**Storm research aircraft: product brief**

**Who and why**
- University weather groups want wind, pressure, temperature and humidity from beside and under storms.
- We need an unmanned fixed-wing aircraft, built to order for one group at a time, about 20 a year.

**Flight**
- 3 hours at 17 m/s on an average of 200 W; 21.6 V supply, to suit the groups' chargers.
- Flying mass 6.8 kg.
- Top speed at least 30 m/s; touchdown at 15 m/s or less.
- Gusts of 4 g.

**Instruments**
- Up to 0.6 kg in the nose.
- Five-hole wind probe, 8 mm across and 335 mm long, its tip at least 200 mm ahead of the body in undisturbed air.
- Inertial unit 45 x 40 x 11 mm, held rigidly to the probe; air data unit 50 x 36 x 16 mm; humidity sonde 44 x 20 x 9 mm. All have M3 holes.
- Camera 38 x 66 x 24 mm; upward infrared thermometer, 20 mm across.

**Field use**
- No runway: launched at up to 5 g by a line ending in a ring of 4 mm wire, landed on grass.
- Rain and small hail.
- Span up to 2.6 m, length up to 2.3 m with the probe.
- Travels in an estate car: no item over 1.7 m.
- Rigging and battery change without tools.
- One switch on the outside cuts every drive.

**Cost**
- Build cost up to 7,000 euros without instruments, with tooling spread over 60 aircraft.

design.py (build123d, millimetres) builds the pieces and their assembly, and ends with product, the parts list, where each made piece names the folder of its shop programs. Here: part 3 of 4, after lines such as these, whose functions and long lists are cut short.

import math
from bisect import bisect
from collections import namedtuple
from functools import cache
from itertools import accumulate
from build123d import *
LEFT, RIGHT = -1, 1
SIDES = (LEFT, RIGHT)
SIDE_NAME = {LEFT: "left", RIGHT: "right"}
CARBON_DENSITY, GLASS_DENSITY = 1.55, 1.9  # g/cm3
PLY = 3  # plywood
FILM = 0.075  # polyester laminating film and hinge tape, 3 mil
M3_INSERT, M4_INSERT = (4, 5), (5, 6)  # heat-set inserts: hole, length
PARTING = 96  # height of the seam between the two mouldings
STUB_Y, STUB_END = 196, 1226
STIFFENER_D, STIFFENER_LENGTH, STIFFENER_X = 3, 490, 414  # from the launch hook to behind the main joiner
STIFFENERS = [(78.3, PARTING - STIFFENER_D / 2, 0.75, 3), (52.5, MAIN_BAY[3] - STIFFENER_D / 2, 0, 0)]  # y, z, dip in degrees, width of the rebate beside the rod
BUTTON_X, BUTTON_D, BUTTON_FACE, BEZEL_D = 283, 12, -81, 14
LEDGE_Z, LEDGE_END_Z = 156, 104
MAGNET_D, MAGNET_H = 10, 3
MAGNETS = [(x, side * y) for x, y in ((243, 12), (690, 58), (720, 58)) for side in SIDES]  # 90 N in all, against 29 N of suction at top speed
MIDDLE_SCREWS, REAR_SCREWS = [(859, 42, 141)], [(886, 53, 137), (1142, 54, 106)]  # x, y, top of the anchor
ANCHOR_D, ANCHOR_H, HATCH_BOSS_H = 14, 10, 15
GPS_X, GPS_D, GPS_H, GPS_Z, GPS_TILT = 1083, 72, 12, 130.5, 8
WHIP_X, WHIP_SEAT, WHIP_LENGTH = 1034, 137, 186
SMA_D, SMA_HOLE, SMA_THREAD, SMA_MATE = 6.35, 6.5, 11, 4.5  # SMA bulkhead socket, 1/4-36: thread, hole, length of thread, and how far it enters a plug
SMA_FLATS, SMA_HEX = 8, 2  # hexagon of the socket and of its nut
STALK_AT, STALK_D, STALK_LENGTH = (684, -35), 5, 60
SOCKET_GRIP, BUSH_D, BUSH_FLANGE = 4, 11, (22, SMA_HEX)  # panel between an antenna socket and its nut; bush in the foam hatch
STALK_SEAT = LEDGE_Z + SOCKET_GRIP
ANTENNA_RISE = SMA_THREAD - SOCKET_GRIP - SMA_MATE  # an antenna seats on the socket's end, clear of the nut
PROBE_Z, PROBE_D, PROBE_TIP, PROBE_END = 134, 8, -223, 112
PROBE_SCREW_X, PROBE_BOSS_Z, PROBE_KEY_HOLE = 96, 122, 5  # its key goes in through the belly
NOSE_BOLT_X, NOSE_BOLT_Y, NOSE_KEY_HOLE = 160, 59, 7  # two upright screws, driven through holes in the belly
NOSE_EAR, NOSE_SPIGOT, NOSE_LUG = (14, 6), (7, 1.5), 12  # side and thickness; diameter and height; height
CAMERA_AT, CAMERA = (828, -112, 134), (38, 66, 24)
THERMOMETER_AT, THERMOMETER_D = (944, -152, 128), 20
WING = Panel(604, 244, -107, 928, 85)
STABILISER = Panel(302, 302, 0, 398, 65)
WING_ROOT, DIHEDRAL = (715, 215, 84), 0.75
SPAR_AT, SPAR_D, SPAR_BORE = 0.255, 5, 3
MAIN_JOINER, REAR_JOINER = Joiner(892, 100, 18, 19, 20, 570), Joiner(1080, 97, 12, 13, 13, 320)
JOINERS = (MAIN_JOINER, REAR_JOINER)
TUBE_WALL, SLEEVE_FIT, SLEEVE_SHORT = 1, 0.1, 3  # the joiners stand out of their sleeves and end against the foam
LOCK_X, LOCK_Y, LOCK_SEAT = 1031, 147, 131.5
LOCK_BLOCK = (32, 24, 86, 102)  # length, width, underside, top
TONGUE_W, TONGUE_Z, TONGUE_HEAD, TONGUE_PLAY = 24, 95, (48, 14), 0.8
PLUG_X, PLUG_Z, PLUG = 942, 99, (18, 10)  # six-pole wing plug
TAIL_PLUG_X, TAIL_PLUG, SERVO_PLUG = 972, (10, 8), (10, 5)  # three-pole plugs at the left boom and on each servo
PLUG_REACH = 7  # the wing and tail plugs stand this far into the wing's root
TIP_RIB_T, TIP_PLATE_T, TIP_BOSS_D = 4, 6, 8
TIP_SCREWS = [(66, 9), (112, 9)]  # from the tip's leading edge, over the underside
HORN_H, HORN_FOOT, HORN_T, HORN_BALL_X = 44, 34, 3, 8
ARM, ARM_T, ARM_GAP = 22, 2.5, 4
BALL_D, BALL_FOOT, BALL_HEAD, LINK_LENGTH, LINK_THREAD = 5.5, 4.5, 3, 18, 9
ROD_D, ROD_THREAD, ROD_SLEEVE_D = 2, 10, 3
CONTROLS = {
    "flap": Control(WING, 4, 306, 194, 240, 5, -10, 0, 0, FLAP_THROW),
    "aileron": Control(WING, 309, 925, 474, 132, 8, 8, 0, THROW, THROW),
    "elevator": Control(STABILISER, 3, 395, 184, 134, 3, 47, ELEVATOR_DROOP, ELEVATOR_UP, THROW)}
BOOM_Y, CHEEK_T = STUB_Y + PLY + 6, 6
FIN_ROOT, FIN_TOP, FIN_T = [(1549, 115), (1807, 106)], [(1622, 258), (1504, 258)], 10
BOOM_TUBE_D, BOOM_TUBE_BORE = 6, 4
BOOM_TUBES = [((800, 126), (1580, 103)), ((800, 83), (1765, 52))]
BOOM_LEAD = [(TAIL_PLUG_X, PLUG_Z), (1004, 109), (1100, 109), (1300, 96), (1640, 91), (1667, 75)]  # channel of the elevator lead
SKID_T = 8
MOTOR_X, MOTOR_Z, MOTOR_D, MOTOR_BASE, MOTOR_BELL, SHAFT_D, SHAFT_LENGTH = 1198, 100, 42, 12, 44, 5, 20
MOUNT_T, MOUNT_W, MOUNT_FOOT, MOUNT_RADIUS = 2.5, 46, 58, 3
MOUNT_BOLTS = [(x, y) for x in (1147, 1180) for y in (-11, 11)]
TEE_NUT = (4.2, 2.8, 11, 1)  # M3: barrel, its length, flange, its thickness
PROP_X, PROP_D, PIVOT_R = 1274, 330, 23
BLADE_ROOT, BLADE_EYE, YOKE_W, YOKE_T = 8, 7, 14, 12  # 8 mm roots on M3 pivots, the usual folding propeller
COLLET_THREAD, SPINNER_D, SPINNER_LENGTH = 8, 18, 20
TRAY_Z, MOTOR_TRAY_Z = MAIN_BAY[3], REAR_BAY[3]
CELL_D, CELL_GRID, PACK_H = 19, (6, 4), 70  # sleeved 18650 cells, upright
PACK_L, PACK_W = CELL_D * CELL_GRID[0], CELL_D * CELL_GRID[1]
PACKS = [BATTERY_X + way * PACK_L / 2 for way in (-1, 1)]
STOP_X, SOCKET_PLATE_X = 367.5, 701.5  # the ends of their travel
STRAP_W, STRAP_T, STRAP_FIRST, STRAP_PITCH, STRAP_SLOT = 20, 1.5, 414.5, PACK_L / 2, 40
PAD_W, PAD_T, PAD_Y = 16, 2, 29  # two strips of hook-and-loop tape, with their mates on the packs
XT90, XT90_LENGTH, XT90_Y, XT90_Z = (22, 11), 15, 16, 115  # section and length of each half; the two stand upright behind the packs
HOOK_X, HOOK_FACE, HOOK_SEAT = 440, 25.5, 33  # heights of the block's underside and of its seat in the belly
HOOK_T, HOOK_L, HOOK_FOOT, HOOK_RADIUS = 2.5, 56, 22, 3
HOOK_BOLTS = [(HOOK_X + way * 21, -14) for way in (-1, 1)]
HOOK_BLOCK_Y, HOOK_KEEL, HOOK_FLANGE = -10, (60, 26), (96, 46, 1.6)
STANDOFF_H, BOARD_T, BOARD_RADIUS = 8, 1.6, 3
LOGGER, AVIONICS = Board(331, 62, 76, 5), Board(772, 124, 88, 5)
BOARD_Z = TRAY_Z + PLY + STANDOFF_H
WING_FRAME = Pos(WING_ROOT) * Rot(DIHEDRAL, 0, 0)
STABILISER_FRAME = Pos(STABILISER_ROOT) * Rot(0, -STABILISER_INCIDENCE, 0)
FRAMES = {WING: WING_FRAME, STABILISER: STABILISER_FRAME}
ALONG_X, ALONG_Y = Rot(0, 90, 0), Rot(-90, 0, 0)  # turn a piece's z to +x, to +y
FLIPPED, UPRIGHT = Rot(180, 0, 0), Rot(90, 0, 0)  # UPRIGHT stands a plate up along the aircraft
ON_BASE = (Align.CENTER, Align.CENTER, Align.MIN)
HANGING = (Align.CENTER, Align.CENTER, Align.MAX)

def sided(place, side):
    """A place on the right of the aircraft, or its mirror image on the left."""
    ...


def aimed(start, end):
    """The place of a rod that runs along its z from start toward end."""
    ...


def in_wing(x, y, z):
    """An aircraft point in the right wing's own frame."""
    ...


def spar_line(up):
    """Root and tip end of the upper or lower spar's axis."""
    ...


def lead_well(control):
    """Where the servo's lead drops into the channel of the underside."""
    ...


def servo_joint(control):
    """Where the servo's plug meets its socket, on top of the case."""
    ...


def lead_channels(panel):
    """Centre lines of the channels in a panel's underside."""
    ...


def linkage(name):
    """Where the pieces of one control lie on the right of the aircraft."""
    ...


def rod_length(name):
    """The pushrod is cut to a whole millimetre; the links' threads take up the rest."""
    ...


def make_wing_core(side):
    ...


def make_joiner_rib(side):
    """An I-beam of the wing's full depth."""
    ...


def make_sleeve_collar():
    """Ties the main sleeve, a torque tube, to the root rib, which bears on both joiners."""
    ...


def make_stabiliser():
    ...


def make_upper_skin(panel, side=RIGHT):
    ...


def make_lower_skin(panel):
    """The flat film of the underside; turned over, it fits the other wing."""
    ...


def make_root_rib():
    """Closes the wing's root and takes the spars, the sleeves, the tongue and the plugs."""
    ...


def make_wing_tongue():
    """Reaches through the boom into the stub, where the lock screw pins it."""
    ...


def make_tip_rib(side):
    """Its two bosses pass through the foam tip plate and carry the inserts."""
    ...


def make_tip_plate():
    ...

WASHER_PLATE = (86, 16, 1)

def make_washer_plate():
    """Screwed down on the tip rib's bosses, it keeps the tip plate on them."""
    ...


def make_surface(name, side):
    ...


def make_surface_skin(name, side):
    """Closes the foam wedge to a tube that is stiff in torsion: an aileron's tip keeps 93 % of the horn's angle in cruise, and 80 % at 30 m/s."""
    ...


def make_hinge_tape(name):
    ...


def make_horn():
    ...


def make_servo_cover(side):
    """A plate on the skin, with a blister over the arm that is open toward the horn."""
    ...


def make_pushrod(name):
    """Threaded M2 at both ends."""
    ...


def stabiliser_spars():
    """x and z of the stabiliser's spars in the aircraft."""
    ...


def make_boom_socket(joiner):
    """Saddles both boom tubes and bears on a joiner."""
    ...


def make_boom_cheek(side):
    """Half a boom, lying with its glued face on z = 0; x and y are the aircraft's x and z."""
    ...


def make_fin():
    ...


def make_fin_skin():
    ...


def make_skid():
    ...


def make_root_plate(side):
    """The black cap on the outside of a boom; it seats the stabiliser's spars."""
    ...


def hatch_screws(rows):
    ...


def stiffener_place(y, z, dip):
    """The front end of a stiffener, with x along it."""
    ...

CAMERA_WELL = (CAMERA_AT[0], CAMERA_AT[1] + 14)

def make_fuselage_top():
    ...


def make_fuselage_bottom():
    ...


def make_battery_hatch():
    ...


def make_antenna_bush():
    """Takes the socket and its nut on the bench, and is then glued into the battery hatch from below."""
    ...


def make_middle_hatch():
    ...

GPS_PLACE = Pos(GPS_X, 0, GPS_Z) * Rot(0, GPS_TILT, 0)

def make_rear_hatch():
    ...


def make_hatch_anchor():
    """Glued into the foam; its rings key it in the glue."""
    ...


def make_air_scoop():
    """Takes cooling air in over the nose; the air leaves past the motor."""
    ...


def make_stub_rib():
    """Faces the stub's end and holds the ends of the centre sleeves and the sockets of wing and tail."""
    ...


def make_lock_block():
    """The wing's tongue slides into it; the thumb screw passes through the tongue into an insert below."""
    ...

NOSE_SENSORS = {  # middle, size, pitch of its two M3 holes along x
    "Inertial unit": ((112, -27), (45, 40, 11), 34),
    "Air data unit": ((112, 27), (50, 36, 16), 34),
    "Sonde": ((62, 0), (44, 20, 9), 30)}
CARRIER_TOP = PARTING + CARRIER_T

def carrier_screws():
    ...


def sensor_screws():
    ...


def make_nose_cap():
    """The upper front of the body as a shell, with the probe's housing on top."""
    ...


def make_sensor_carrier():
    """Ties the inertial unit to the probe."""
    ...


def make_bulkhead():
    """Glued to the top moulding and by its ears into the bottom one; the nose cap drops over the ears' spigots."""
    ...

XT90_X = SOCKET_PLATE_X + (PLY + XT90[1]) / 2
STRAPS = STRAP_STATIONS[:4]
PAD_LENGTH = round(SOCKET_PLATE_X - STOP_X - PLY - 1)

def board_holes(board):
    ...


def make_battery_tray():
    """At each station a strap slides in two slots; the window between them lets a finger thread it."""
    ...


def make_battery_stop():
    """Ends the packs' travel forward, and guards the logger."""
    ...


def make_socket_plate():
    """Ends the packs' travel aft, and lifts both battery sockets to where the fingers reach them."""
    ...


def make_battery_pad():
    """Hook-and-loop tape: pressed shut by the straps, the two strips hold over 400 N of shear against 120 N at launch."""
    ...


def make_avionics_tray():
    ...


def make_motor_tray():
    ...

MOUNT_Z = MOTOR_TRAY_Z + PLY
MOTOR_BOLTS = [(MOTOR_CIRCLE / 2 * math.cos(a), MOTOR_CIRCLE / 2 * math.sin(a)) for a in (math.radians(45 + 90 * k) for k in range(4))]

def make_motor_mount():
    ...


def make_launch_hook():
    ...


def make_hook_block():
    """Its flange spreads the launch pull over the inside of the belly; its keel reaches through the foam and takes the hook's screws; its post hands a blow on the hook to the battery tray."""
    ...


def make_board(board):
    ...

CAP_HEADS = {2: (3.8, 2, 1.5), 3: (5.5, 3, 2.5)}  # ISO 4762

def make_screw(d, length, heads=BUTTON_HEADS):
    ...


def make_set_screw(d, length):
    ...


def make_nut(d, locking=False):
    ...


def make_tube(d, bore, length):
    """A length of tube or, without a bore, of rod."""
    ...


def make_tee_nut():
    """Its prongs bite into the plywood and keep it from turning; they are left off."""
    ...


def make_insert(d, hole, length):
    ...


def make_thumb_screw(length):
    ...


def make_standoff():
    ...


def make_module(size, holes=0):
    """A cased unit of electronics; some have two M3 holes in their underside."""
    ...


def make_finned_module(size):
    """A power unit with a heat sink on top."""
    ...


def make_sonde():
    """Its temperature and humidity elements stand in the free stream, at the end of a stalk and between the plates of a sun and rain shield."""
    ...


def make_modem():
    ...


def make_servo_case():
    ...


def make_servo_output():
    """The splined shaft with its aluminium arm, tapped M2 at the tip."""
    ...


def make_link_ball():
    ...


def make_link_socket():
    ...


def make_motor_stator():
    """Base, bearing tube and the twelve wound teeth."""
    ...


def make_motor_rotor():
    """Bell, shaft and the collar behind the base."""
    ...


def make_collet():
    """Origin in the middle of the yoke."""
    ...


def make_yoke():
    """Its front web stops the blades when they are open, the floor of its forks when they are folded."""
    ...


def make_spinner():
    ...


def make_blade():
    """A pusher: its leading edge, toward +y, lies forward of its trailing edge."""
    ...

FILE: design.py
def make_battery_pack():
    with BuildPart() as pack:
        with BuildSketch():
            RectangleRounded(PACK_L - 8, PACK_W - 8, 4)
            with GridLocations(CELL_D, CELL_D, *CELL_GRID):
                Circle(CELL_D / 2 - 0.01)
        extrude(amount=PACK_H)
    return pack.part


def make_strap():
    """Round a pack, its pad and the tray."""
    high = PLY + PAD_T + PACK_H
    with BuildPart() as strap:
        with BuildSketch(Plane.YZ), Locations((0, high / 2)):
            RectangleRounded(PACK_W + 2 * STRAP_T, high + 2 * STRAP_T, STRAP_T)
            Rectangle(PACK_W, high, mode=Mode.SUBTRACT)
        extrude(amount=STRAP_W / 2, both=True)
    return strap.part


def make_connector(size, depth, male):
    """Half of a keyed plug. The joint is the plane z = 0; the socket lies under it, the plug over it."""
    wall = size[1] / 5
    with BuildPart() as half:
        Box(*size, depth, align=ON_BASE if male else HANGING)
        with BuildSketch() as nose:
            Rectangle(*(side - 2 * wall + 0.1 * (not male) for side in size))
            chamfer(nose.vertices().group_by(Axis.X)[0], 0.75 * wall)
        extrude(amount=-8, mode=Mode.ADD if male else Mode.SUBTRACT)
    return half.part


def make_arming_button():
    with BuildPart() as button:
        Cylinder(BUTTON_D / 2, 24, align=HANGING)
        Cylinder(BEZEL_D / 2, 1.2, align=ON_BASE)
        Cylinder(BUTTON_D / 2 - 1.5, 2.4, align=ON_BASE)
        fillet(button.edges().group_by(Axis.Z)[-1], 1)
    return button.part


PROBE_FLAT = 0.5


def make_probe():
    """A hemispherical head with five ports, and a ring of static ports eight diameters behind it; a flat keys it against roll."""
    with BuildPart() as probe:
        Cylinder(PROBE_D / 2, PROBE_END - PROBE_TIP, align=HANGING)
        fillet(probe.edges().group_by(Axis.Z)[0], PROBE_D / 2 - 0.5)
        with Locations((0, 0, PROBE_TIP - PROBE_END)):
            with PolarLocations(2.4, 4):
                Cylinder(0.4, 8, align=ON_BASE, mode=Mode.SUBTRACT)
            Cylinder(0.4, 8, align=ON_BASE, mode=Mode.SUBTRACT)
        with Locations((0, 0, PROBE_TIP - PROBE_END + 8 * PROBE_D)), PolarLocations(PROBE_D / 2, 4, 45):
            Cylinder(0.4, 3, rotation=(0, 90, 0), mode=Mode.SUBTRACT)
        with Locations((PROBE_D / 2, 0, PROBE_SCREW_X - PROBE_END)):
            Box(2 * PROBE_FLAT, PROBE_D, 8, mode=Mode.SUBTRACT)
    return probe.part


def make_camera():
    with BuildPart() as camera:
        Box(*CAMERA, align=ON_BASE)
        chamfer(camera.edges().group_by(Axis.Z)[-1], 3)
        with Locations(Pos(-CAMERA[0] / 2, -18, 16) * ALONG_X):
            Cylinder(5, 5, align=HANGING)
    return camera.part


def make_thermometer():
    with BuildPart() as thermometer:
        Cylinder(THERMOMETER_D / 2, 20, align=ON_BASE)
        chamfer(thermometer.edges().group_by(Axis.Z)[-1], 2)
        with Locations((0, 0, 20)):
            Hole(4, 3)
    return thermometer.part


def make_gps_antenna():
    with BuildPart() as puck:
        with Locations((0, 0, -GPS_H)):
            Cylinder(GPS_D / 2, GPS_H + 1.5, align=ON_BASE)
        fillet(puck.edges().group_by(Axis.Z)[-1], 1.4)
    return puck.part


def make_antenna_socket():
    with BuildPart() as socket:
        with BuildSketch():
            RegularPolygon(SMA_FLATS / 2, 6, major_radius=False)
        extrude(amount=-SMA_HEX)
        Cylinder(2.5, 9, align=HANGING)
        Cylinder(SMA_D / 2, SMA_THREAD, align=ON_BASE)
    return socket.part


def make_antenna_nut():
    with BuildPart() as nut:
        with BuildSketch():
            RegularPolygon(SMA_FLATS / 2, 6, major_radius=False)
            Circle(SMA_D / 2, mode=Mode.SUBTRACT)
        extrude(amount=SMA_HEX)
    return nut.part


def make_whip():
    with BuildPart() as whip:
        with BuildSketch(Plane.XZ):
            Polygon((0, 0), (4.7, 0), (4.7, 10), (4, 12), (3.6, 36), (2, 42), (2, WHIP_LENGTH - 16), (3, WHIP_LENGTH - 14), (3, WHIP_LENGTH - 2), (1.5, WHIP_LENGTH), (0, WHIP_LENGTH), align=None)
        revolve(axis=Axis.Z)
        Cylinder(SMA_D / 2, SMA_MATE, align=ON_BASE, mode=Mode.SUBTRACT)
    return whip.part


def make_stalk_antenna():
    with BuildPart() as antenna:
        with Locations((0, 0, STALK_LENGTH)):
            Cylinder(9, 21, align=HANGING)
        fillet(antenna.edges().filter_by(GeomType.CIRCLE), 2.5)
        Cylinder(STALK_D / 2, STALK_LENGTH - 1, align=ON_BASE)
        Cylinder(4.5, 10, align=ON_BASE)
        Cylinder(SMA_D / 2, SMA_MATE, align=ON_BASE, mode=Mode.SUBTRACT)
    return antenna.part


# Units that are taped to the motor tray or plugged into the avionics board: middle, size
MAIN_SWITCH, CONTROLLER, RECEIVER = ((962, 27), (54, 34, 16)), ((1076, 24), (72, 36, 16)), ((1066, -32), (40, 20, 10))
REGULATOR, REGULATOR_X, REGULATOR_Y = (42, 11, 18), 956, {"Servo": -10, "Avionics": -24, "Payload": -38}
FUSE, FUSE_X, FUSE_YS = (16, 6, 12), 1003, (13, 20, 27)  # one for each regulator, right at the main switch
AUTOPILOT, MODEM = ((790, 8), (38, 38, 22)), ((737, 0), (30, 57, 13))
MODEM_POST = (24, 21)  # y and height of its SMA socket
LOGGER_PORT_Y, PORT_TOP = -25, BOARD_Z + BOARD_T + 7
SERVO_PORTS = {name: (817, y) for name, y in (("left wing", -24), ("servo supply", -8), ("elevator", 7), ("right wing", 24))}
AVIONICS_PORTS = SERVO_PORTS | {"avionics supply": (817, -38), "receiver": (784, -37), "link": (768, -37), "GPS": (803, 37), "current sensor": (788, 37), "controller": (777, 37)}
LOGGER_PORTS = {name: LOGGER.x + 6.5 * (k - 3) for k, name in enumerate(("Sonde", "Inertial unit", "Air data unit", "camera", "thermometer", "link", "payload supply"))}  # x


# ---------------------------------------------------------------- places

AXES = [("flap", LEFT), ("flap", RIGHT), ("aileron", LEFT), ("aileron", RIGHT), ("elevator", RIGHT)]
HUB = Pos(PROP_X, 0, MOTOR_Z) * ALONG_X * Rot(0, 0, 90)  # z along the shaft, x along the right blade
MOTOR_PLACE = Pos(MOTOR_X, 0, MOTOR_Z) * ALONG_X
PIVOTS = [HUB * Rot(0, 0, turn) * Pos(PIVOT_R, 0, 0) for turn in (0, 180)]
ACROSS = Location(Plane.YZ)  # stands a plate up across the aircraft
TIP = WING_FRAME * Pos(WING.lead, WING.span, 0)
TRAY_TOP, BOOM_OUT = TRAY_Z + PLY, BOOM_Y + CHEEK_T
SPAR_LENGTH, STABILISER_SPAR_LENGTH = 950, 2 * (BOOM_OUT + 3)
BOOM_TUBE_LENGTHS = [round(math.dist(*ends) - 1) for ends in BOOM_TUBES]


def axis_name(name, side):
    return name if name == "elevator" else f"{SIDE_NAME[side]} {name}"


def plate_at(frame, y, thick, side):
    """The place of an upright plate that fills y to y + thick on the right, or its mirror image."""
    return sided(frame, side) * Pos(0, y + thick if side == RIGHT else -y, 0) * UPRIGHT


def spanwise(x, y, z, length, side):
    """The place of a tube that runs outboard from y."""
    return Pos(x, y if side == RIGHT else -y - length, z) * ALONG_Y


def rod_frame(name):
    """On the servo's ball, with x toward the horn's ball."""
    parts = linkage(name)
    run = (parts.outer_ball.position - parts.inner_ball.position)
    return Location(Plane(parts.inner_ball.position, run, run.cross(Vector(0, 1, 0).cross(run)))), run.length


def rod_place(name, side):
    frame, length = rod_frame(name)
    return sided(frame * Pos((length - rod_length(name)) / 2, 0, 0) * ALONG_X, side)


def on_axes(place):
    """The place that a function of a linkage gives, for each of the five controls."""
    return [sided(place(name, linkage(name)), side) for name, side in AXES]


def spar_place(up, side):
    root, tip = spar_line(up)
    return sided(WING_FRAME * aimed(root, tip) * Pos(0, 0, 0.7 - PLY), side)


def point(place, *local):
    return [round(v, 3) for v in (place * Pos(*(local or (0, 0, 0)))).position]


def way(place, *local):
    return [round(v, 5) for v in (place * Pos(*local)).position - place.position]


def cable(d, finish, *corners, radius=None):
    """A lead along straight runs with rounded corners."""
    spots = [Vector(*corner) for corner in corners]
    runs = [b - a for a, b in zip(spots, spots[1:])]
    through = [(spots[0], runs[0])]
    for k, (before, after) in enumerate(zip(runs, runs[1:])):
        room = min(before.length * (0.98 if k == 0 else 0.49), after.length * (0.98 if k == len(runs) - 2 else 0.49))
        cut = min((radius or 4 * d) * math.tan(math.radians(before.get_angle(after)) / 2) + 0.5, room)
        through += [(spots[k + 1] - before.normalized() * cut, before), (spots[k + 1] + after.normalized() * cut, after)]
    through.append((spots[-1], runs[-1]))
    return {"d": d, "finish": f"{finish} rubber", "through": [["frame", [round(v, 2) for v in spot], [round(v, 3) for v in run.normalized()]] for spot, run in through]}


def servo_lead(*corners, spread=(0.8, 0.8, 0.8)):
    """Return, supply and signal core, side by side."""
    return [cable(1.1, colour, *(Vector(*corner) + Vector(spread) * k for corner in corners), radius=6) for colour, k in (("brown", -1), ("red", 0), ("orange", 1))]


def supply_lead(*corners):
    """Return and supply core, side by side."""
    return [cable(1.8, colour, *(Vector(*corner) + Vector(shift, shift, shift) for corner in corners), radius=9) for colour, shift in (("black", -0.65), ("red", 0.65))]

def power_leads():
    """Packs, plugs, main switch, controller, motor, fuses and regulators; they keep to the right wall."""
    (sx, sy), (sl, _, _) = MAIN_SWITCH
    (cx, cy), (cl, _, _) = CONTROLLER
    low, arch, leads = MOUNT_Z + 7, XT90_Z + XT90_LENGTH + 17, []
    for k, colour in enumerate(("black", "red")):
        for n, (x, side) in enumerate(zip(PACKS, SIDES)):
            y, lane, tunnel, end = side * XT90_Y + 10 * k - 5, TRAY_TOP + 14 + 5 * k + 12 * n, low + 5 * k + 10 * n, (sy + 12 - 10 * n, low - 2 + 6 * k)
            leads.append(cable(4, colour, (x, y, TRAY_TOP + PAD_T + PACK_H), (x, y, arch), (XT90_X, y, arch), (XT90_X, y, XT90_Z + XT90_LENGTH)))
            leads.append(cable(4, colour, (XT90_X, y, XT90_Z - XT90_LENGTH), (XT90_X, y, lane), (XT90_X, 50, lane), (815, 50, lane), (848, 41, tunnel), (895, 41, tunnel),
                               (918, *end), (sx - sl / 2, *end)))
        leads.append(cable(4, colour, (sx + sl / 2, sy + 7 + 6 * k, low), (1018, sy + 7 + 6 * k, low), (1030, cy + 6 + 6 * k, low), (cx - cl / 2, cy + 6 + 6 * k, low)))
    for k, colour in enumerate(("black", "red", "black")):
        y = 5 * (k - 1)
        leads.append(cable(4, colour, (cx + cl / 2, y + 15, low), (1130, y + 15, low), (1172, y, 96), (1180, y, 131), (1204, y, 133), (1205, y, MOTOR_Z + MOTOR_D / 2 - 1.5)))
    for k, (y, end) in enumerate(zip(FUSE_YS, REGULATOR_Y.values())):
        turn, over = FUSE_X + FUSE[0] / 2 + 8 + 4 * k, MOUNT_Z + FUSE[2] + 2
        onward = lambda z: [(turn, y, z), (turn, end, z), (REGULATOR_X + REGULATOR[0] / 2, end, z)]
        leads += [cable(1.8, "red", (sx + sl / 2, y, low), (FUSE_X - FUSE[0] / 2, y, low)), cable(1.8, "red", (FUSE_X + FUSE[0] / 2, y, low), *onward(low)),
                  cable(1.8, "black", (sx + sl / 2, y, over), *onward(over))]
    return leads


def to_port(name, aside=0):
    """The way of a lead under the main joiner to its socket on the avionics board; the servo plugs stand higher than the rest."""
    (x, y), lane = AVIONICS_PORTS[name], PORT_TOP + 11
    over = [(878, y + aside, lane), (852, y + aside, lane + 10), (x, y + aside, lane + 10)] if name in SERVO_PORTS else [(x + 16, y + aside, lane), (x, y, lane)][not aside:]
    return [(905, y + aside, lane), *over, (*over[-1][:2], PORT_TOP)]


def signal_leads():
    """Everything that ends on the two boards. The leads of the hatches' antennas lie in loops, so that a hatch can be lifted aside."""
    lane, front, leads = PORT_TOP + 11, REGULATOR_X - REGULATOR[0] / 2, []
    drop = lambda name, z: [(LOGGER_PORTS[name], LOGGER_PORT_Y, z), (LOGGER_PORTS[name], LOGGER_PORT_Y, PORT_TOP)]
    by_wall = lambda name, z: [(720, -49, z), (STOP_X + 8, -49, z), *drop(name, z)]
    loop = lambda x, z: [(x, 40, z), (x - 22, 40, z), (x - 22, -26, z), (x - 44, -26, z)]
    (sx, sy), (_, _, sh) = MAIN_SWITCH
    for side in SIDES:
        leads.append(cable(4, "orange", (PLUG_X, side * (STUB_Y + PLY - 16), PLUG_Z), (PLUG_X, side * 44, PLUG_Z), (926, side * 26, 86), *to_port(f"{SIDE_NAME[side]} wing")))
    for aside in (-2.1, 2.1):
        leads += supply_lead((front, REGULATOR_Y["Servo"] + aside, 72), (924, REGULATOR_Y["Servo"] + aside, 72), *to_port("servo supply", aside))
    leads += supply_lead((front, REGULATOR_Y["Avionics"], 72), (924, REGULATOR_Y["Avionics"], 72), *to_port("avionics supply"))
    leads += supply_lead((front, REGULATOR_Y["Payload"], 72), (850, -41, 72), (815, -49, 82), *by_wall("payload supply", 82))
    leads.append(cable(2, "orange", (CONTROLLER[0][0] - CONTROLLER[1][0] / 2, 12, 72), (1033, 12, 72), (1018, 14, lane), *to_port("controller", -6.5)))
    leads.append(cable(2, "white", (sx - 12, sy - 10, MOUNT_Z + sh), (sx - 12, sy - 10, 88), (925, sy, 88), *to_port("current sensor", -3.5)))
    leads.append(cable(2, "orange", (RECEIVER[0][0] - 20, -28, 66), (1036, -28, 66), (1020, -31, lane), *to_port("receiver", 4)))
    leads.append(cable(2.6, "black", point(GPS_PLACE, -GPS_D / 2 + 12, -10, -GPS_H), (1054, -10, 104), *loop(1054, 104), (960, 10, 94), *to_port("GPS")))
    (x, y), (_, _, high), _ = NOSE_SENSORS["Inertial unit"]
    leads.append(cable(1.8, "grey", point(GPS_PLACE, -GPS_D / 2 + 12, -14, -GPS_H), (1054, -14, 100), *loop(1054, 100), (920, -15, 87), (850, -15, 87), (835, -16, 98), (720, -46, 118), (340, -46, 123),
                       (270, -40, 123), (185, -22, 122), (160, -22, 122), (x + 16, y, 118), (x + 16, y, CARRIER_TOP + high)))
    post = (MODEM[0][0], MODEM[0][1] + MODEM_POST[0])
    leads.append(cable(2.6, "black", (WHIP_X, 0, WHIP_SEAT - SOCKET_GRIP - 9), (WHIP_X, 0, 110), *loop(WHIP_X, 110), (950, 30, 100), (908, 35, 87), (862, 35, 87), (835, 35, 97), (*post, 97),
                       (*post, BOARD_Z + BOARD_T + MODEM_POST[1])))
    x, y = STALK_AT
    leads.append(cable(2.6, "grey", (x, y, STALK_SEAT - SOCKET_GRIP - 9), (x, y, 135), (x, 35, 135), (x - 24, 35, 135), (x - 24, -43, 135), (705, -43, 130), (800, -44, 100), (842, -42, 87), (1000, -42, 87),
                       (RECEIVER[0][0], -36, 87), (RECEIVER[0][0], -36, MOUNT_Z + RECEIVER[1][2])))
    leads.append(cable(2, "black", (BUTTON_X, BUTTON_FACE + 24, PARTING + BUTTON_D / 2), (BUTTON_X, -44, PARTING + BUTTON_D / 2), (335, -52, 102), (790, -52, 102), (842, -38, 87), (915, -36, 87),
                       (sx + 8, sy - 10, 96), (sx + 12, sy - 10, MOUNT_Z + sh)))
    for k, (name, ((x, y), (length, _, high), _)) in enumerate(NOSE_SENSORS.items()):
        z, start = 108 + 5 * k, (x + length / 2, y - math.copysign(12, y) if y else 0, CARRIER_TOP + high / 2)
        leads.append(cable(2.6, "grey", start, (146, *start[1:]), (160, start[1], z), (185, start[1], z), (280, LOGGER_PORT_Y, z), *drop(name, z)))
    x, y = CAMERA_WELL
    leads.append(cable(2.6, "black", (x, y, CAMERA_AT[2]), (x, y, 105), (x - 10, -47, 105), *by_wall("camera", 108)))
    x, y, z = THERMOMETER_AT
    leads.append(cable(2, "white", (x, y + THERMOMETER_D / 2, z + 15), (x, -74, 144), (x, -54, 134), (x, -36, 133), (918, -33, 104), (914, -33, 87), (850, -33, 87), (815, -38, 96), *by_wall("thermometer", 96)))
    leads.append(cable(2, "white", (*AVIONICS_PORTS["link"], PORT_TOP), (*AVIONICS_PORTS["link"], 89), *by_wall("link", 89)))
    leads.append(cable(4, "white", (PROBE_END, 0, PROBE_Z), (130, 0, PROBE_Z), (158, 0, 127), (158, 29, 108), (137, 29, 108)))  # six hoses in a bundle
    leads.append(cable(2, "white", (87, 14, 110), (76, 14, 116), (66, 4, 116), (66, 4, CARRIER_TOP + NOSE_SENSORS["Sonde"][1][2])))  # the static hose goes on to the sonde
    return leads


def servo_leads():
    """From each wing plug along the underside to its servos' sockets, through the left boom to the elevator's, and from each servo to its plug."""
    def to_socket(control, z):
        (x, y), joint = lead_well(control), servo_joint(control)
        return [(x, y - 1, z), (x - 3, y - 4, joint.Z), (x - 8.5, y + 5, joint.Z), (x - 8.5, joint.Y, joint.Z), (x, joint.Y, joint.Z)]

    def placed(control, side, corners):
        return [point(sided(FRAMES[control.panel], side), x, side * y, z) for x, y, z in corners]

    leads, plug = [], in_wing(PLUG_X, WING_ROOT[1] + PLUG_REACH, PLUG_Z)
    for name, line in zip(("flap", "aileron"), lead_channels(WING)):
        corners = [tuple(plug), (plug.X, 14, plug.Z), (plug.X, 31, 4), *[(*spot, 4) for spot in line[1:-1]], *to_socket(CONTROLS[name], 4)]
        for side in SIDES:
            leads += servo_lead(*placed(CONTROLS[name], side, corners))
    elevator = CONTROLS["elevator"]
    leads += servo_lead((TAIL_PLUG_X + TAIL_PLUG[0] / 2, -BOOM_Y, PLUG_Z + 1.5), *[(x, -BOOM_Y, z) for x, z in BOOM_LEAD[1:]],
                       *placed(elevator, RIGHT, [(lead_well(elevator)[0], 20, 7), *to_socket(elevator, 7)]))
    leads += servo_lead((TAIL_PLUG_X, 16 - STUB_Y - PLY, PLUG_Z), (TAIL_PLUG_X, -40, PLUG_Z), (930, SERVO_PORTS["elevator"][1], 90), *to_port("elevator"))
    for name, side in AXES:
        joint = servo_joint(CONTROLS[name])
        leads += servo_lead(*placed(CONTROLS[name], side, [joint + Vector(x, 0, z) for x, z in ((6, 0), (16, 0), (16, -8.5), (12, -8.5))]), spread=(0, 1.2, 0))
    return leads


if __name__ == "__main__":
    m3x6, m3x8, m3x12, m3_insert, m4_insert = make_screw(3, 6), make_screw(3, 8), make_screw(3, 12), make_insert(3, *M3_INSERT), make_insert(4, *M4_INSERT)
    magnet, thumb_screw = make_tube(MAGNET_D, 0, MAGNET_H), make_thumb_screw(20)
    antenna_seats, nose_bolts = [Pos(WHIP_X, 0, WHIP_SEAT), Pos(*STALK_AT, STALK_SEAT)], [Pos(NOSE_BOLT_X, side * NOSE_BOLT_Y, PARTING) for side in SIDES]
    anchors, board_posts = hatch_screws(MIDDLE_SCREWS + REAR_SCREWS), board_holes(LOGGER) + board_holes(AVIONICS)
    wing_sleeve = {joiner: joiner.reach - SLEEVE_SHORT - WING_ROOT[1] + PLY for joiner in JOINERS}
    boom_tubes = [make_tube(BOOM_TUBE_D, BOOM_TUBE_BORE, length) for length in BOOM_TUBE_LENGTHS]
    booms = [Pos(0, side * BOOM_Y, 0) * UPRIGHT for side in SIDES]
    battery_joints = [Pos(XT90_X, side * XT90_Y, XT90_Z) * Rot(0, 0, 90) for side in SIDES]
    wing_joints = [sided(Pos(PLUG_X, STUB_Y + PLY, PLUG_Z) * ALONG_Y, side) for side in SIDES]
    tail_joint, plug_length = sided(Pos(TAIL_PLUG_X, STUB_Y + PLY, PLUG_Z) * ALONG_Y, LEFT), WING_ROOT[1] + PLUG_REACH - STUB_Y - PLY
    servo_joints = on_axes(lambda name, parts: FRAMES[CONTROLS[name].panel] * Pos(servo_joint(CONTROLS[name])) * ALONG_X * Rot(0, 0, 90))
    rod_sleeve = {name: rod_length(name) - 2 * ROD_THREAD for name in ("flap", "aileron")}  # the long rods would buckle under a stalled servo without one
    rod_ends = on_axes(lambda name, parts: rod_frame(name)[0]) + on_axes(lambda name, parts: rod_frame(name)[0] * Pos(rod_frame(name)[1], 0, 0) * Rot(0, 0, 180))
    hub = in_wing(MAIN_JOINER.x, WING_ROOT[1], MAIN_JOINER.z)
    collar_place = WING_FRAME * Pos(hub.X, 0, hub.Z)
    hook_place = Location(Plane((HOOK_X, HOOK_T / 2, HOOK_FACE), (0, 1, 0), (0, 0, -1)))

    def copies(piece, places):
        return [place * piece for place in places]

    assembly = Compound(children=[
        Location() * make_fuselage_bottom(),  # Fuselage bottom-1
        Location() * make_fuselage_top(),  # Fuselage top-1
        Location() * make_battery_hatch(),  # Battery hatch-1
        Location() * make_middle_hatch(),  # Middle hatch-1
        Location() * make_rear_hatch(),  # Rear hatch-1
        Location() * make_air_scoop(),  # Air scoop-1
        *copies(make_hatch_anchor(), [Pos(spot) for spot in anchors]),  # Hatch anchor
        *copies(m4_insert, [Pos(spot) for spot in anchors] + [Pos(LOCK_X, side * LOCK_Y, LOCK_BLOCK[2]) * FLIPPED for side in SIDES]),  # Insert M4
        *copies(thumb_screw, [Pos(x, y, top + HATCH_BOSS_H) for x, y, top in anchors]),  # Hatch screw
        *copies(magnet, [Pos(x, y, z) for z in (LEDGE_Z - MAGNET_H, LEDGE_Z) for x, y in MAGNETS]),  # Magnet
        *copies(make_tube(STIFFENER_D, 0, STIFFENER_LENGTH), [stiffener_place(side * y, z, dip) * ALONG_X for y, z, dip, _ in STIFFENERS for side in SIDES]),  # Stiffener
        *copies(make_stub_rib(), [plate_at(Location(), STUB_Y, PLY, side) for side in SIDES]),  # Stub rib
        *copies(make_lock_block(), [Pos(LOCK_X, side * LOCK_Y, 0) for side in SIDES]),  # Lock block
        *copies(make_thumb_screw(45), [Pos(LOCK_X, side * LOCK_Y, LOCK_SEAT) for side in SIDES]),  # Wing screw
        spanwise(MAIN_JOINER.x, -STUB_Y - PLY, MAIN_JOINER.z, 0, RIGHT) * make_tube(MAIN_JOINER.sleeve, MAIN_JOINER.d + SLEEVE_FIT, 2 * (STUB_Y + PLY)),  # Main centre sleeve-1
        spanwise(REAR_JOINER.x, -STUB_Y - PLY, REAR_JOINER.z, 0, RIGHT) * make_tube(REAR_JOINER.sleeve, REAR_JOINER.d + SLEEVE_FIT, 2 * (STUB_Y + PLY)),  # Rear centre sleeve-1
        spanwise(MAIN_JOINER.x, -MAIN_JOINER.reach, MAIN_JOINER.z, 0, RIGHT) * make_tube(MAIN_JOINER.d, MAIN_JOINER.d - 2 * TUBE_WALL, 2 * MAIN_JOINER.reach),  # Main joiner-1
        spanwise(REAR_JOINER.x, -REAR_JOINER.reach, REAR_JOINER.z, 0, RIGHT) * make_tube(REAR_JOINER.d, REAR_JOINER.d - 2 * TUBE_WALL, 2 * REAR_JOINER.reach),  # Rear joiner-1

        Location() * make_nose_cap(),  # Nose cap-1
        Location() * make_bulkhead(),  # Bulkhead-1
        Pos(0, 0, PARTING) * make_sensor_carrier(),  # Sensor carrier-1
        Pos(PROBE_END, 0, PROBE_Z) * ALONG_X * make_probe(),  # Wind probe-1
        Pos(PROBE_SCREW_X, 0, PROBE_Z - PROBE_D / 2 + PROBE_FLAT - 8) * FLIPPED * make_set_screw(3, 8),  # Probe screw-1
        Pos(*NOSE_SENSORS["Inertial unit"][0], CARRIER_TOP) * make_module(*NOSE_SENSORS["Inertial unit"][1:]),  # Inertial unit-1
        Pos(*NOSE_SENSORS["Air data unit"][0], CARRIER_TOP) * make_module(*NOSE_SENSORS["Air data unit"][1:]),  # Air data unit-1
        Pos(*NOSE_SENSORS["Sonde"][0], CARRIER_TOP) * make_sonde(),  # Sonde-1
        *copies(m3x6, [Pos(x, y, PARTING) * FLIPPED for x, y in carrier_screws() + sensor_screws()]),  # Carrier screw
        *copies(m3x12, [bolt * Pos(0, 0, -NOSE_EAR[1]) * FLIPPED for bolt in nose_bolts]),  # Nose screw
        *copies(m3_insert, [Pos(x, y, z) * FLIPPED for x, y, z in [(PROBE_SCREW_X, 0, PROBE_BOSS_Z)] + [(x, y, CARRIER_TOP) for x, y in carrier_screws()]]),  # Insert M3
        *copies(m3_insert, [bolt * Pos(0, 0, NOSE_SPIGOT[1]) * FLIPPED for bolt in nose_bolts]),  # Insert M3
        Pos(CAMERA_AT) * make_camera(),  # Camera-1
        Pos(THERMOMETER_AT) * make_thermometer(),  # Thermometer-1
        GPS_PLACE * make_gps_antenna(),  # GPS antenna-1
        *copies(make_antenna_socket(), [seat * Pos(0, 0, -SOCKET_GRIP) for seat in antenna_seats]),  # Antenna socket
        *copies(make_antenna_nut(), antenna_seats),  # Antenna nut
        antenna_seats[0] * Pos(0, 0, ANTENNA_RISE) * make_whip(),  # Whip antenna-1
        antenna_seats[1] * make_antenna_bush(),  # Antenna bush-1
        antenna_seats[1] * Pos(0, 0, ANTENNA_RISE) * make_stalk_antenna(),  # Stalk antenna-1
        Pos(BUTTON_X, BUTTON_FACE, PARTING + BUTTON_D / 2) * UPRIGHT * make_arming_button(),  # Arming button-1

        Pos(0, 0, TRAY_Z) * make_battery_tray(),  # Battery tray-1
        Pos(STOP_X - PLY / 2, 0, TRAY_TOP) * ACROSS * make_battery_stop(),  # Battery stop-1
        Pos(SOCKET_PLATE_X - PLY / 2, 0, TRAY_TOP) * ACROSS * make_socket_plate(),  # Socket plate-1
        *copies(make_battery_pad(), [Pos((STOP_X + SOCKET_PLATE_X) / 2, side * PAD_Y, TRAY_TOP) for side in SIDES]),  # Battery pad
        *copies(make_battery_pack(), [Pos(x, 0, TRAY_TOP + PAD_T) for x in PACKS]),  # Battery pack
        *copies(make_strap(), [Pos(x, 0, TRAY_Z) for x in STRAPS]),  # Battery strap
        *copies(make_connector(XT90, XT90_LENGTH, False), battery_joints),  # Battery socket
        *copies(make_connector(XT90, XT90_LENGTH, True), battery_joints),  # Battery plug
        hook_place * make_launch_hook(),  # Launch hook-1
        Pos(HOOK_X, 0, 0) * make_hook_block(),  # Hook block-1
        *copies(m4_insert, [Pos(x, y, HOOK_SEAT + HOOK_FLANGE[2]) for x, y in HOOK_BOLTS]),  # Insert M4
        *copies(make_screw(4, 12), [Pos(x, y, HOOK_FACE - HOOK_T) * FLIPPED for x, y in HOOK_BOLTS]),  # Hook screw
        Pos(0, 0, TRAY_Z) * make_avionics_tray(),  # Avionics tray-1
        *copies(make_standoff(), [Pos(x, y, TRAY_TOP) for x, y in board_posts]),  # Standoff
        *copies(m3x6, [Pos(x, y, TRAY_Z) * FLIPPED for x, y in board_posts] + [Pos(x, y, BOARD_Z + BOARD_T) for x, y in board_posts]),  # Board screw
        Pos(LOGGER.x, 0, BOARD_Z) * make_board(LOGGER),  # Logger board-1
        Pos(AVIONICS.x, 0, BOARD_Z) * make_board(AVIONICS),  # Avionics board-1
        Pos(*AUTOPILOT[0], BOARD_Z + BOARD_T) * make_module(AUTOPILOT[1]),  # Autopilot-1
        Pos(*MODEM[0], BOARD_Z + BOARD_T) * make_modem(),  # Radio modem-1

        Pos(0, 0, MOTOR_TRAY_Z) * make_motor_tray(),  # Motor tray-1
        Pos(*MAIN_SWITCH[0], MOUNT_Z) * make_module(MAIN_SWITCH[1]),  # Main switch-1
        Pos(*CONTROLLER[0], MOUNT_Z) * make_finned_module(CONTROLLER[1]),  # Motor controller-1
        Pos(*RECEIVER[0], MOUNT_Z) * make_module(RECEIVER[1]),  # Receiver-1
        *copies(make_module(REGULATOR), [Pos(REGULATOR_X, y, MOUNT_Z) for y in REGULATOR_Y.values()]),  # Regulator
        *copies(make_module(FUSE), [Pos(FUSE_X, y, MOUNT_Z) for y in FUSE_YS]),  # Fuse
        Pos(MOTOR_X, 0, MOUNT_Z) * make_motor_mount(),  # Motor mount-1
        *copies(m3x8, [Pos(x, y, MOUNT_Z + MOUNT_T) for x, y in MOUNT_BOLTS]),  # Mount bolt
        *copies(make_tee_nut(), [Pos(x, y, MOTOR_TRAY_Z) for x, y in MOUNT_BOLTS]),  # Tee nut
        MOTOR_PLACE * make_motor_stator(),  # Motor stator-1
        MOTOR_PLACE * make_motor_rotor(),  # Motor rotor-1
        *copies(m3x8, [MOTOR_PLACE * Pos(x, y, -MOUNT_T) * FLIPPED for x, y in MOTOR_BOLTS]),  # Motor screw
        HUB * make_collet(),  # Collet-1
        HUB * make_yoke(),  # Yoke-1
        HUB * Pos(0, 0, YOKE_T / 2) * make_spinner(),  # Spinner nut-1
        *copies(make_blade(), PIVOTS),  # Blade
        *copies(make_screw(3, 20, CAP_HEADS), [pivot * ALONG_Y * Pos(0, 0, YOKE_W / 2) for pivot in PIVOTS]),  # Blade screw
        *copies(make_nut(3, True), [pivot * UPRIGHT * Pos(0, 0, YOKE_W / 2) for pivot in PIVOTS]),  # Lock nut M3

        sided(WING_FRAME, LEFT) * make_wing_core(LEFT),  # Wing core left-1
        WING_FRAME * make_wing_core(RIGHT),  # Wing core right-1
        sided(WING_FRAME, LEFT) * make_upper_skin(WING, LEFT),  # Wing skin left-1
        WING_FRAME * make_upper_skin(WING, RIGHT),  # Wing skin right-1
        *copies(make_lower_skin(WING), [sided(WING_FRAME, LEFT) * FLIPPED, WING_FRAME * Pos(0, 0, -FILM)]),  # Wing underskin
        *copies(make_tube(SPAR_D, SPAR_BORE, SPAR_LENGTH), [spar_place(up, side) for side in SIDES for up in (1, -1)]),  # Wing spar
        *copies(make_tube(MAIN_JOINER.wing_sleeve, MAIN_JOINER.d + SLEEVE_FIT, wing_sleeve[MAIN_JOINER]),
                [spanwise(MAIN_JOINER.x, WING_ROOT[1] - PLY, MAIN_JOINER.z, wing_sleeve[MAIN_JOINER], side) for side in SIDES]),  # Main wing sleeve
        *copies(make_tube(REAR_JOINER.wing_sleeve, REAR_JOINER.d + SLEEVE_FIT, wing_sleeve[REAR_JOINER]),
                [spanwise(REAR_JOINER.x, WING_ROOT[1] - PLY, REAR_JOINER.z, wing_sleeve[REAR_JOINER], side) for side in SIDES]),  # Rear wing sleeve
        sided(WING_FRAME, LEFT) * make_joiner_rib(LEFT),  # Joiner rib left-1
        WING_FRAME * make_joiner_rib(RIGHT),  # Joiner rib right-1
        *copies(make_sleeve_collar(), [sided(collar_place, LEFT) * Rot(0, 0, 180), collar_place]),  # Sleeve collar
        *copies(make_root_rib(), [plate_at(WING_FRAME, -PLY, PLY, side) for side in SIDES]),  # Root rib
        *copies(make_wing_tongue(), [Pos(LOCK_X, side * LOCK_Y, TONGUE_Z) * Rot(0, 0, 90 - 90 * side) for side in SIDES]),  # Wing tongue
        *copies(make_connector(PLUG, 16, False), wing_joints),  # Wing socket
        *copies(make_connector(PLUG, plug_length, True), wing_joints),  # Wing plug
        tail_joint * make_connector(TAIL_PLUG, 16, False),  # Tail socket-1
        tail_joint * make_connector(TAIL_PLUG, plug_length, True),  # Tail plug-1
        sided(TIP, LEFT) * make_tip_rib(LEFT),  # Tip rib left-1
        TIP * make_tip_rib(RIGHT),  # Tip rib right-1
        *copies(m3_insert, [sided(TIP * Pos(x, TIP_RIB_T + TIP_PLATE_T, z) * ALONG_Y, side) for side in SIDES for x, z in TIP_SCREWS]),  # Insert M3
        *copies(make_tip_plate(), [plate_at(TIP, TIP_RIB_T, TIP_PLATE_T, side) for side in SIDES]),  # Tip plate
        *copies(make_washer_plate(), [plate_at(TIP * Pos((TIP_SCREWS[0][0] + TIP_SCREWS[1][0]) / 2, 0, TIP_SCREWS[0][1]), TIP_RIB_T + TIP_PLATE_T, WASHER_PLATE[2], side) for side in SIDES]),  # Washer plate
        *copies(m3x6, [sided(TIP * Pos(x, TIP_RIB_T + TIP_PLATE_T + WASHER_PLATE[2], z) * ALONG_Y, side) for side in SIDES for x, z in TIP_SCREWS]),  # Tip screw

        *copies(make_boom_cheek(LEFT), booms),  # Boom cheek left
        *copies(make_boom_cheek(RIGHT), booms),  # Boom cheek right
        *copies(boom_tubes[0], [boom * aimed(*BOOM_TUBES[0]) for boom in booms]),  # Upper boom tube
        *copies(boom_tubes[1], [boom * aimed(*BOOM_TUBES[1]) for boom in booms]),  # Lower boom tube
        *copies(make_boom_socket(MAIN_JOINER), booms),  # Front boom socket
        *copies(make_boom_socket(REAR_JOINER), booms),  # Rear boom socket
        *copies(make_fin(), booms),  # Fin
        *copies(make_fin_skin(), [boom * Pos(0, 0, z) for boom in booms for z in (FIN_T / 2, -FIN_T / 2 - FILM)]),  # Fin skin
        *copies(make_skid(), [boom * Pos(0, 0, -SKID_T / 2) for boom in booms]),  # Skid
        Pos(0, -BOOM_OUT, 0) * UPRIGHT * make_root_plate(LEFT),  # Root plate left-1
        Pos(0, BOOM_OUT, 0) * UPRIGHT * make_root_plate(RIGHT),  # Root plate right-1
        STABILISER_FRAME * make_stabiliser(),  # Stabiliser-1
        STABILISER_FRAME * make_upper_skin(STABILISER),  # Stabiliser skin-1
        STABILISER_FRAME * Pos(0, 0, -FILM) * make_lower_skin(STABILISER),  # Stabiliser underskin-1
        *copies(make_tube(SPAR_D, SPAR_BORE, STABILISER_SPAR_LENGTH), [spanwise(x, -STABILISER_SPAR_LENGTH / 2, z, 0, RIGHT) for x, z in stabiliser_spars()]),  # Stabiliser spar

        sided(linkage("flap").surface, LEFT) * make_surface("flap", LEFT),  # Flap left-1
        linkage("flap").surface * make_surface("flap", RIGHT),  # Flap right-1
        sided(linkage("aileron").surface, LEFT) * make_surface("aileron", LEFT),  # Aileron left-1
        linkage("aileron").surface * make_surface("aileron", RIGHT),  # Aileron right-1
        linkage("elevator").surface * make_surface("elevator", RIGHT),  # Elevator-1
        sided(linkage("flap").surface, LEFT) * make_surface_skin("flap", LEFT),  # Flap skin left-1
        linkage("flap").surface * make_surface_skin("flap", RIGHT),  # Flap skin right-1
        sided(linkage("aileron").surface, LEFT) * make_surface_skin("aileron", LEFT),  # Aileron skin left-1
        linkage("aileron").surface * make_surface_skin("aileron", RIGHT),  # Aileron skin right-1
        linkage("elevator").surface * make_surface_skin("elevator", RIGHT),  # Elevator skin-1
        *copies(make_hinge_tape("flap"), [sided(linkage("flap").tape, LEFT) * Pos(0, 0, FILM) * FLIPPED, linkage("flap").tape]),  # Flap tape
        *copies(make_hinge_tape("aileron"), [sided(linkage("aileron").tape, LEFT) * Pos(0, 0, FILM) * FLIPPED, linkage("aileron").tape]),  # Aileron tape
        linkage("elevator").tape * make_hinge_tape("elevator"),  # Elevator tape-1
        *copies(make_horn(), on_axes(lambda name, parts: parts.horn)),  # Horn
        *copies(make_servo_case(), on_axes(lambda name, parts: parts.servo)),  # Servo
        *copies(make_servo_output(), on_axes(lambda name, parts: parts.arm)),  # Servo arm
        *copies(make_connector(SERVO_PLUG, 12, False), servo_joints),  # Servo socket
        *copies(make_connector(SERVO_PLUG, 6, True), servo_joints),  # Servo plug
        *copies(make_link_ball(), on_axes(lambda name, parts: parts.inner_ball) + on_axes(lambda name, parts: parts.outer_ball)),  # Link ball
        *copies(make_link_socket(), rod_ends),  # Link socket
        *copies(make_screw(2, 10, CAP_HEADS), on_axes(lambda name, parts: parts.inner_ball * Pos(0, 0, BALL_HEAD))),  # Arm screw
        *copies(make_screw(2, 14, CAP_HEADS), on_axes(lambda name, parts: parts.outer_ball * Pos(0, 0, BALL_HEAD))),  # Horn screw
        *copies(make_nut(2, True), on_axes(lambda name, parts: parts.outer_ball * Pos(0, 0, -BALL_FOOT - HORN_T) * FLIPPED)),  # Horn nut
        *copies(make_nut(2), [end * Pos(LINK_LENGTH, 0, 0) * ALONG_X for end in rod_ends]),  # Rod nut
        *copies(make_pushrod("flap"), [rod_place("flap", side) for side in SIDES]),  # Flap pushrod
        *copies(make_pushrod("aileron"), [rod_place("aileron", side) for side in SIDES]),  # Aileron pushrod
        *copies(make_tube(ROD_SLEEVE_D, ROD_D + SLEEVE_FIT, rod_sleeve["flap"]), [rod_place("flap", side) * Pos(0, 0, ROD_THREAD) for side in SIDES]),  # Flap rod sleeve
        *copies(make_tube(ROD_SLEEVE_D, ROD_D + SLEEVE_FIT, rod_sleeve["aileron"]), [rod_place("aileron", side) * Pos(0, 0, ROD_THREAD) for side in SIDES]),  # Aileron rod sleeve
        rod_place("elevator", RIGHT) * make_pushrod("elevator"),  # Elevator pushrod-1
        *copies(make_servo_cover(LEFT), [sided(linkage(name).cover, side) for name, side in AXES if side == LEFT]),  # Servo cover left
        *copies(make_servo_cover(RIGHT), [linkage(name).cover for name, side in AXES if side == RIGHT]),  # Servo cover right
    ])

    # ------------------------------------------------------------ pieces

    WHITE, BLACK, ORANGE, GREY = "white plastic", "black plastic", "#ff5a28 plastic", "#4a4e5a plastic"
    UP, DOWN, AFT, FORWARD = [0, 0, 1], [0, 0, -1], [1, 0, 0], [-1, 0, 0]

    def made(name, material, finish, **more):
        return {name: {"folder": name.lower().replace(" ", "_"), "material": material, "finish": finish, **more}}

    def bought(name, what, grams, material, finish, *threads, **more):
        return {name: {"bought": what, "grams": grams, "material": material, "finish": finish, **({"threads": list(threads)} if threads else {}), **more}}

    def tube(name, d, bore, length, fibre="carbon", lay=""):
        grams = math.pi / 4 * (d * d - bore * bore) * length * (CARBON_DENSITY if fibre == "carbon" else GLASS_DENSITY) / 1000
        return bought(name, f"{fibre}-fibre " + (f"tube {d} x {bore:g}" if bore else f"rod {d}") + f" x {length}{lay}", round(grams, 1), f"{fibre} fibre", BLACK if fibre == "carbon" else "#e8e6d8 plastic")

    def thread(male, d, pitch, start, end):
        return {"male": male, "d": d, "pitch": pitch, "from": list(start), "to": list(end)}

    def sensor_threads(name):
        return [thread(False, 3, 0.5, (way * NOSE_SENSORS[name][2] / 2, 0, 0), (way * NOSE_SENSORS[name][2] / 2, 0, 6)) for way in (-1, 1)]

    def rod_threads(name):
        return [thread(True, ROD_D, 0.4, (0, 0, z), (0, 0, z + ROD_THREAD)) for z in (0, rod_length(name) - ROD_THREAD)]

    SERVO_NAME = "digital wing servo 30 x 10 x 35, 7.4 V, 0.9 N m, 0.12 s for 60 deg: coreless motor, metal gears, two ball bearings, potentiometer"
    SERVO_RATED, SERVO_STALL, SERVO_SPEED, LINK_LOSS = 0.3, 0.9, 500, 0.1  # N m, N m, deg/s, share
    GEARING = {"flap": (1.05, 1.7), "aileron": (1.55, 2), "elevator": (1.8, 3.25)}  # least and most turns of the arm for one of the surface, over its throw
    MOTOR_NAME = "brushless outrunner motor 42 x 56, 500 rpm/V, 25.2 V, 1500 W and 65 A for 30 s, two ball bearings"
    LINK_NAME = "ball link M2"

    pieces = {**made("Elevator", "foam", GREY), **made("Elevator skin", "PET", GREY, flexible=True)}
    for name in ("Fuselage bottom", "Fuselage top", "Battery hatch", "Stabiliser", "Fin", "Skid"):
        pieces |= made(name, "foam", WHITE)
    for word in SIDE_NAME.values():
        pieces |= {
            **made(f"Wing core {word}", "foam", WHITE), **made(f"Boom cheek {word}", "foam", WHITE), **made(f"Flap {word}", "foam", ORANGE), **made(f"Aileron {word}", "foam", ORANGE),
            **made(f"Wing skin {word}", "PET", "clear", flexible=True), **made(f"Tip rib {word}", "PA12", WHITE), **made(f"Joiner rib {word}", "PA12", WHITE),
            **made(f"Flap skin {word}", "PET", ORANGE, flexible=True), **made(f"Aileron skin {word}", "PET", ORANGE, flexible=True),
            **made(f"Root plate {word}", "PA12", BLACK), **made(f"Servo cover {word}", "PA12", WHITE)}
    for name in ("Wing underskin", "Stabiliser skin", "Stabiliser underskin", "Fin skin", "Flap tape", "Aileron tape", "Elevator tape"):
        pieces |= made(name, "PET", "clear", flexible=True)
    for name in ("Middle hatch", "Rear hatch", "Air scoop", "Nose cap", "Bulkhead", "Hatch anchor", "Antenna bush", "Lock block", "Hook block", "Sleeve collar", "Front boom socket", "Rear boom socket"):
        pieces |= made(name, "PA12", WHITE)
    for name in ("Stub rib", "Root rib", "Wing tongue", "Battery tray", "Battery stop", "Socket plate", "Avionics tray", "Motor tray"):
        pieces |= made(name, "plywood", "plywood")
    for name in ("Sensor carrier", "Washer plate", "Motor mount", "Launch hook"):
        pieces |= made(name, "aluminium 5052-H32", "aluminium")
    for name in CONTROLS:
        pieces |= made(f"{name.title()} pushrod", "stainless steel 304", "stainless steel", threads=rod_threads(name))
    for name, length in rod_sleeve.items():
        pieces |= tube(f"{name.title()} rod sleeve", ROD_SLEEVE_D, ROD_D + SLEEVE_FIT, length)
    for joiner, word in ((MAIN_JOINER, "Main"), (REAR_JOINER, "Rear")):
        pieces |= {**tube(f"{word} joiner", joiner.d, joiner.d - 2 * TUBE_WALL, 2 * joiner.reach),
                   **tube(f"{word} centre sleeve", joiner.sleeve, joiner.d + SLEEVE_FIT, 2 * (STUB_Y + PLY)),
                   **tube(f"{word} wing sleeve", joiner.wing_sleeve, joiner.d + SLEEVE_FIT, wing_sleeve[joiner], lay=", braided at 45 deg" * (joiner == MAIN_JOINER))}
    pieces |= {
        **made("Horn", "PA12", BLACK), **made("Tip plate", "foam", "#d8261c plastic"),
        **made("Avionics board", "FR4", "green plastic"), **made("Logger board", "FR4", "green plastic"),
        **tube("Stiffener", STIFFENER_D, 0, STIFFENER_LENGTH, "glass"), **tube("Wing spar", SPAR_D, SPAR_BORE, SPAR_LENGTH),
        **tube("Stabiliser spar", SPAR_D, SPAR_BORE, STABILISER_SPAR_LENGTH),
        **tube("Upper boom tube", BOOM_TUBE_D, BOOM_TUBE_BORE, BOOM_TUBE_LENGTHS[0]), **tube("Lower boom tube", BOOM_TUBE_D, BOOM_TUBE_BORE, BOOM_TUBE_LENGTHS[1]),
        **{name: {"bought": what} for name, what in (  # screws without a lock nut go in with thread-locker
            ("Insert M3", "INSERT M3x5"), ("Insert M4", "INSERT M4x6"), ("Magnet", "MAGNET 10x3"), ("Probe screw", "ISO4026 M3x8"),
            ("Carrier screw", "ISO7380 M3x6"), ("Board screw", "ISO7380 M3x6"), ("Nose screw", "ISO7380 M3x12"), ("Motor screw", "ISO7380 M3x8"),
            ("Mount bolt", "ISO7380 M3x8"), ("Tip screw", "ISO7380 M3x6"), ("Hook screw", "ISO7380 M4x12"), ("Blade screw", "ISO4762 M3x20"),
            ("Arm screw", "ISO4762 M2x10"), ("Horn screw", "ISO4762 M2x14"), ("Rod nut", "ISO4032 M2"),
            ("Horn nut", "ISO10511 M2"), ("Lock nut M3", "ISO10511 M3"))},
        **bought("Tee nut", "pronged tee nut M3", 0.9, "steel", "zinc steel", thread(False, 3, 0.5, (0, 0, TEE_NUT[1]), (0, 0, -TEE_NUT[3]))),
        **bought("Hatch screw", "steel thumb screw M4 x 20 with nylon knob and locking patch", 2.8, "steel", BLACK, thread(True, 4, 0.7, (0, 0, 0), (0, 0, -20))),
        **bought("Wing screw", "steel thumb screw M4 x 45 with nylon knob and locking patch", 5, "steel", BLACK, thread(True, 4, 0.7, (0, 0, -25), (0, 0, -45))),
        **bought("Standoff", "aluminium hexagon standoff M3 x 8", 0.4, "aluminium", "aluminium", thread(False, 3, 0.5, (0, 0, 0), (0, 0, STANDOFF_H))),
        **bought("Wind probe", "five-hole pressure probe 8 x 335 with static ring", 24, "carbon fibre", BLACK),
        **bought("Inertial unit", "inertial navigation sensor with satellite receiver, 5 V 1.3 W", 30, "aluminium", "red paint", *sensor_threads("Inertial unit")),
        **bought("Air data unit", "air data sensor: six pressure channels, inertial sensor and spare sonde, 5 V 0.8 W", 55, "aluminium", "black paint", *sensor_threads("Air data unit")),
        **bought("Sonde", "pressure, temperature and humidity sensor with shielded stalk and static hose nipple, 5 V 0.3 W", 17, "ABS", WHITE, *sensor_threads("Sonde")),
        **bought("Camera", "video camera 1080p, 5 V 3 W", 52, "ABS", "#b4b8c0 plastic"),
        **bought("Thermometer", "infrared thermometer sensor, 5 V 0.1 W", 14, "ABS", WHITE),
        **bought("GPS antenna", "satellite receiver with antenna and a second antenna output, 5 V 0.5 W", 48, "ABS", "#2c2e34 plastic"),
        **bought("Antenna socket", "SMA bulkhead socket", 4, "brass", "brass", thread(True, SMA_D, 0.706, (0, 0, 0), (0, 0, SMA_THREAD))),
        **bought("Antenna nut", "serrated SMA nut 1/4-36", 0.5, "brass", "brass", thread(False, SMA_D, 0.706, (0, 0, 0), (0, 0, SMA_HEX))),
        **bought("Whip antenna", "whip antenna 900 MHz, SMA", 18, "TPE", BLACK, thread(False, SMA_D, 0.706, (0, 0, 0), (0, 0, SMA_MATE))),
        **bought("Stalk antenna", "stalk antenna 2.4 GHz, SMA", 9, "ABS", BLACK, thread(False, SMA_D, 0.706, (0, 0, 0), (0, 0, SMA_MATE))),
        **bought("Arming button", "latching push button switch 12 mm, 36 V 2 A", 9, "aluminium", BLACK),
        **bought("Battery pack", "lithium-ion battery 6S4P 21.6 V 14 Ah, 40 A, with protection and thermistor", 1200, "PVC", "#2a62b8 plastic"),
        **bought("Battery pad", f"self-adhesive hook-and-loop tape {PAD_W} x {PAD_LENGTH}", 3.5, "fabric", BLACK),
        **bought("Battery strap", "hook-and-loop strap 20 x 400", 7, "fabric", BLACK, flexible=True),
        **bought("Battery socket", "XT90 socket, 90 A", 7, "PA6", "yellow plastic"), **bought("Battery plug", "XT90 plug, 90 A", 8, "PA6", "yellow plastic"),
        **bought("Wing socket", "six-pole socket, 10 A", 2.5, "PA6", "green plastic"), **bought("Wing plug", "six-pole plug, 10 A", 3, "PA6", "green plastic"),
        **bought("Tail socket", "three-pole socket, 5 A", 1.2, "PA6", BLACK), **bought("Tail plug", "three-pole plug, 5 A", 1.5, "PA6", BLACK),
        **bought("Servo socket", "three-pole socket at 2.54 pitch, 3 A", 0.6, "PA6", BLACK), **bought("Servo plug", "three-pole plug at 2.54 pitch, 3 A", 0.4, "PA6", BLACK),
        **bought("Autopilot", "autopilot module with damped inertial sensors, 5 V 2.5 W", 35, "aluminium", "#e8701c paint"),
        **bought("Radio modem", "radio modem 900 MHz, 5 V 4 W", 15, "aluminium", "aluminium"),
        **bought("Receiver", "radio control receiver 2.4 GHz, 5 V 0.5 W", 14, "ABS", BLACK),
        **bought("Main switch", "solid-state main switch 100 A, 36 V, with current sensor and fuse", 58, "aluminium", "red paint"),
        **bought("Motor controller", "sensorless brushless motor controller 80 A, 34 V, with brake and current limit", 88, "aluminium", "black paint"),
        **bought("Regulator", "switching regulator 36 V in, 5 to 8.4 V out, 10 A", 17, "aluminium", "#2a62b8 plastic"),
        **bought("Fuse", "blade fuse 5 A, 32 V, in an inline holder", 3, "PA6", BLACK),
        **bought("Motor stator", MOTOR_NAME, 135, "aluminium", "black paint", *(thread(False, 3, 0.5, (x, y, 0), (x, y, 7)) for x, y in MOTOR_BOLTS)),
        **bought("Motor rotor", MOTOR_NAME, 110, "steel", "#4a2c66 paint"),
        **bought("Collet", "propeller collet clamp 5 mm, M8", 9, "aluminium", "aluminium", thread(True, COLLET_THREAD, 1.25, (0, 0, YOKE_T / 2 - 2), (0, 0, YOKE_T / 2 + 10))),
        **bought("Yoke", "folding propeller yoke 46 x 8", 17, "aluminium", "aluminium"),
        **bought("Spinner nut", "spinner nut M8", 7, "aluminium", "aluminium", thread(False, COLLET_THREAD, 1.25, (0, 0, 0), (0, 0, 12))),
        **bought("Blade", "folding pusher propeller blade 13 x 9", 12, "PA6-GF30", "#b8bcc2 plastic"),
        **bought("Servo", SERVO_NAME, 25, "aluminium", "red paint"),
        **bought("Servo arm", SERVO_NAME, 3, "aluminium", "aluminium", thread(False, 2, 0.4, (ARM, 0, ARM_GAP), (ARM, 0, ARM_GAP + ARM_T))),
        **bought("Link ball", LINK_NAME, 0.6, "brass", "brass"),
        **bought("Link socket", LINK_NAME, 0.4, "PA6", BLACK, thread(False, ROD_D, 0.4, (LINK_LENGTH, 0, 0), (LINK_LENGTH - LINK_THREAD, 0, 0)))}

    # ------------------------------------------------------------ joins, joints and order of assembly

    def each(piece, *numbers):
        return [f"{piece}-{k}" for k in numbers]

    def span(piece, first, last):
        return each(piece, *range(first, last + 1))

    def joined(kind, base, *others):
        return [[other, base, kind] for other in others]

    def put(copies, *path, travel=60):
        """A step from one direction, or along several moves from the piece's place outward."""
        step = {"put": [copies] if isinstance(copies, str) else copies}
        return step | ({"path": list(path)} if len(path) > 1 else {"from": path[0], "travel": travel} if path else {})

    def group(name, *steps):
        return {"group": name, "steps": list(steps)}
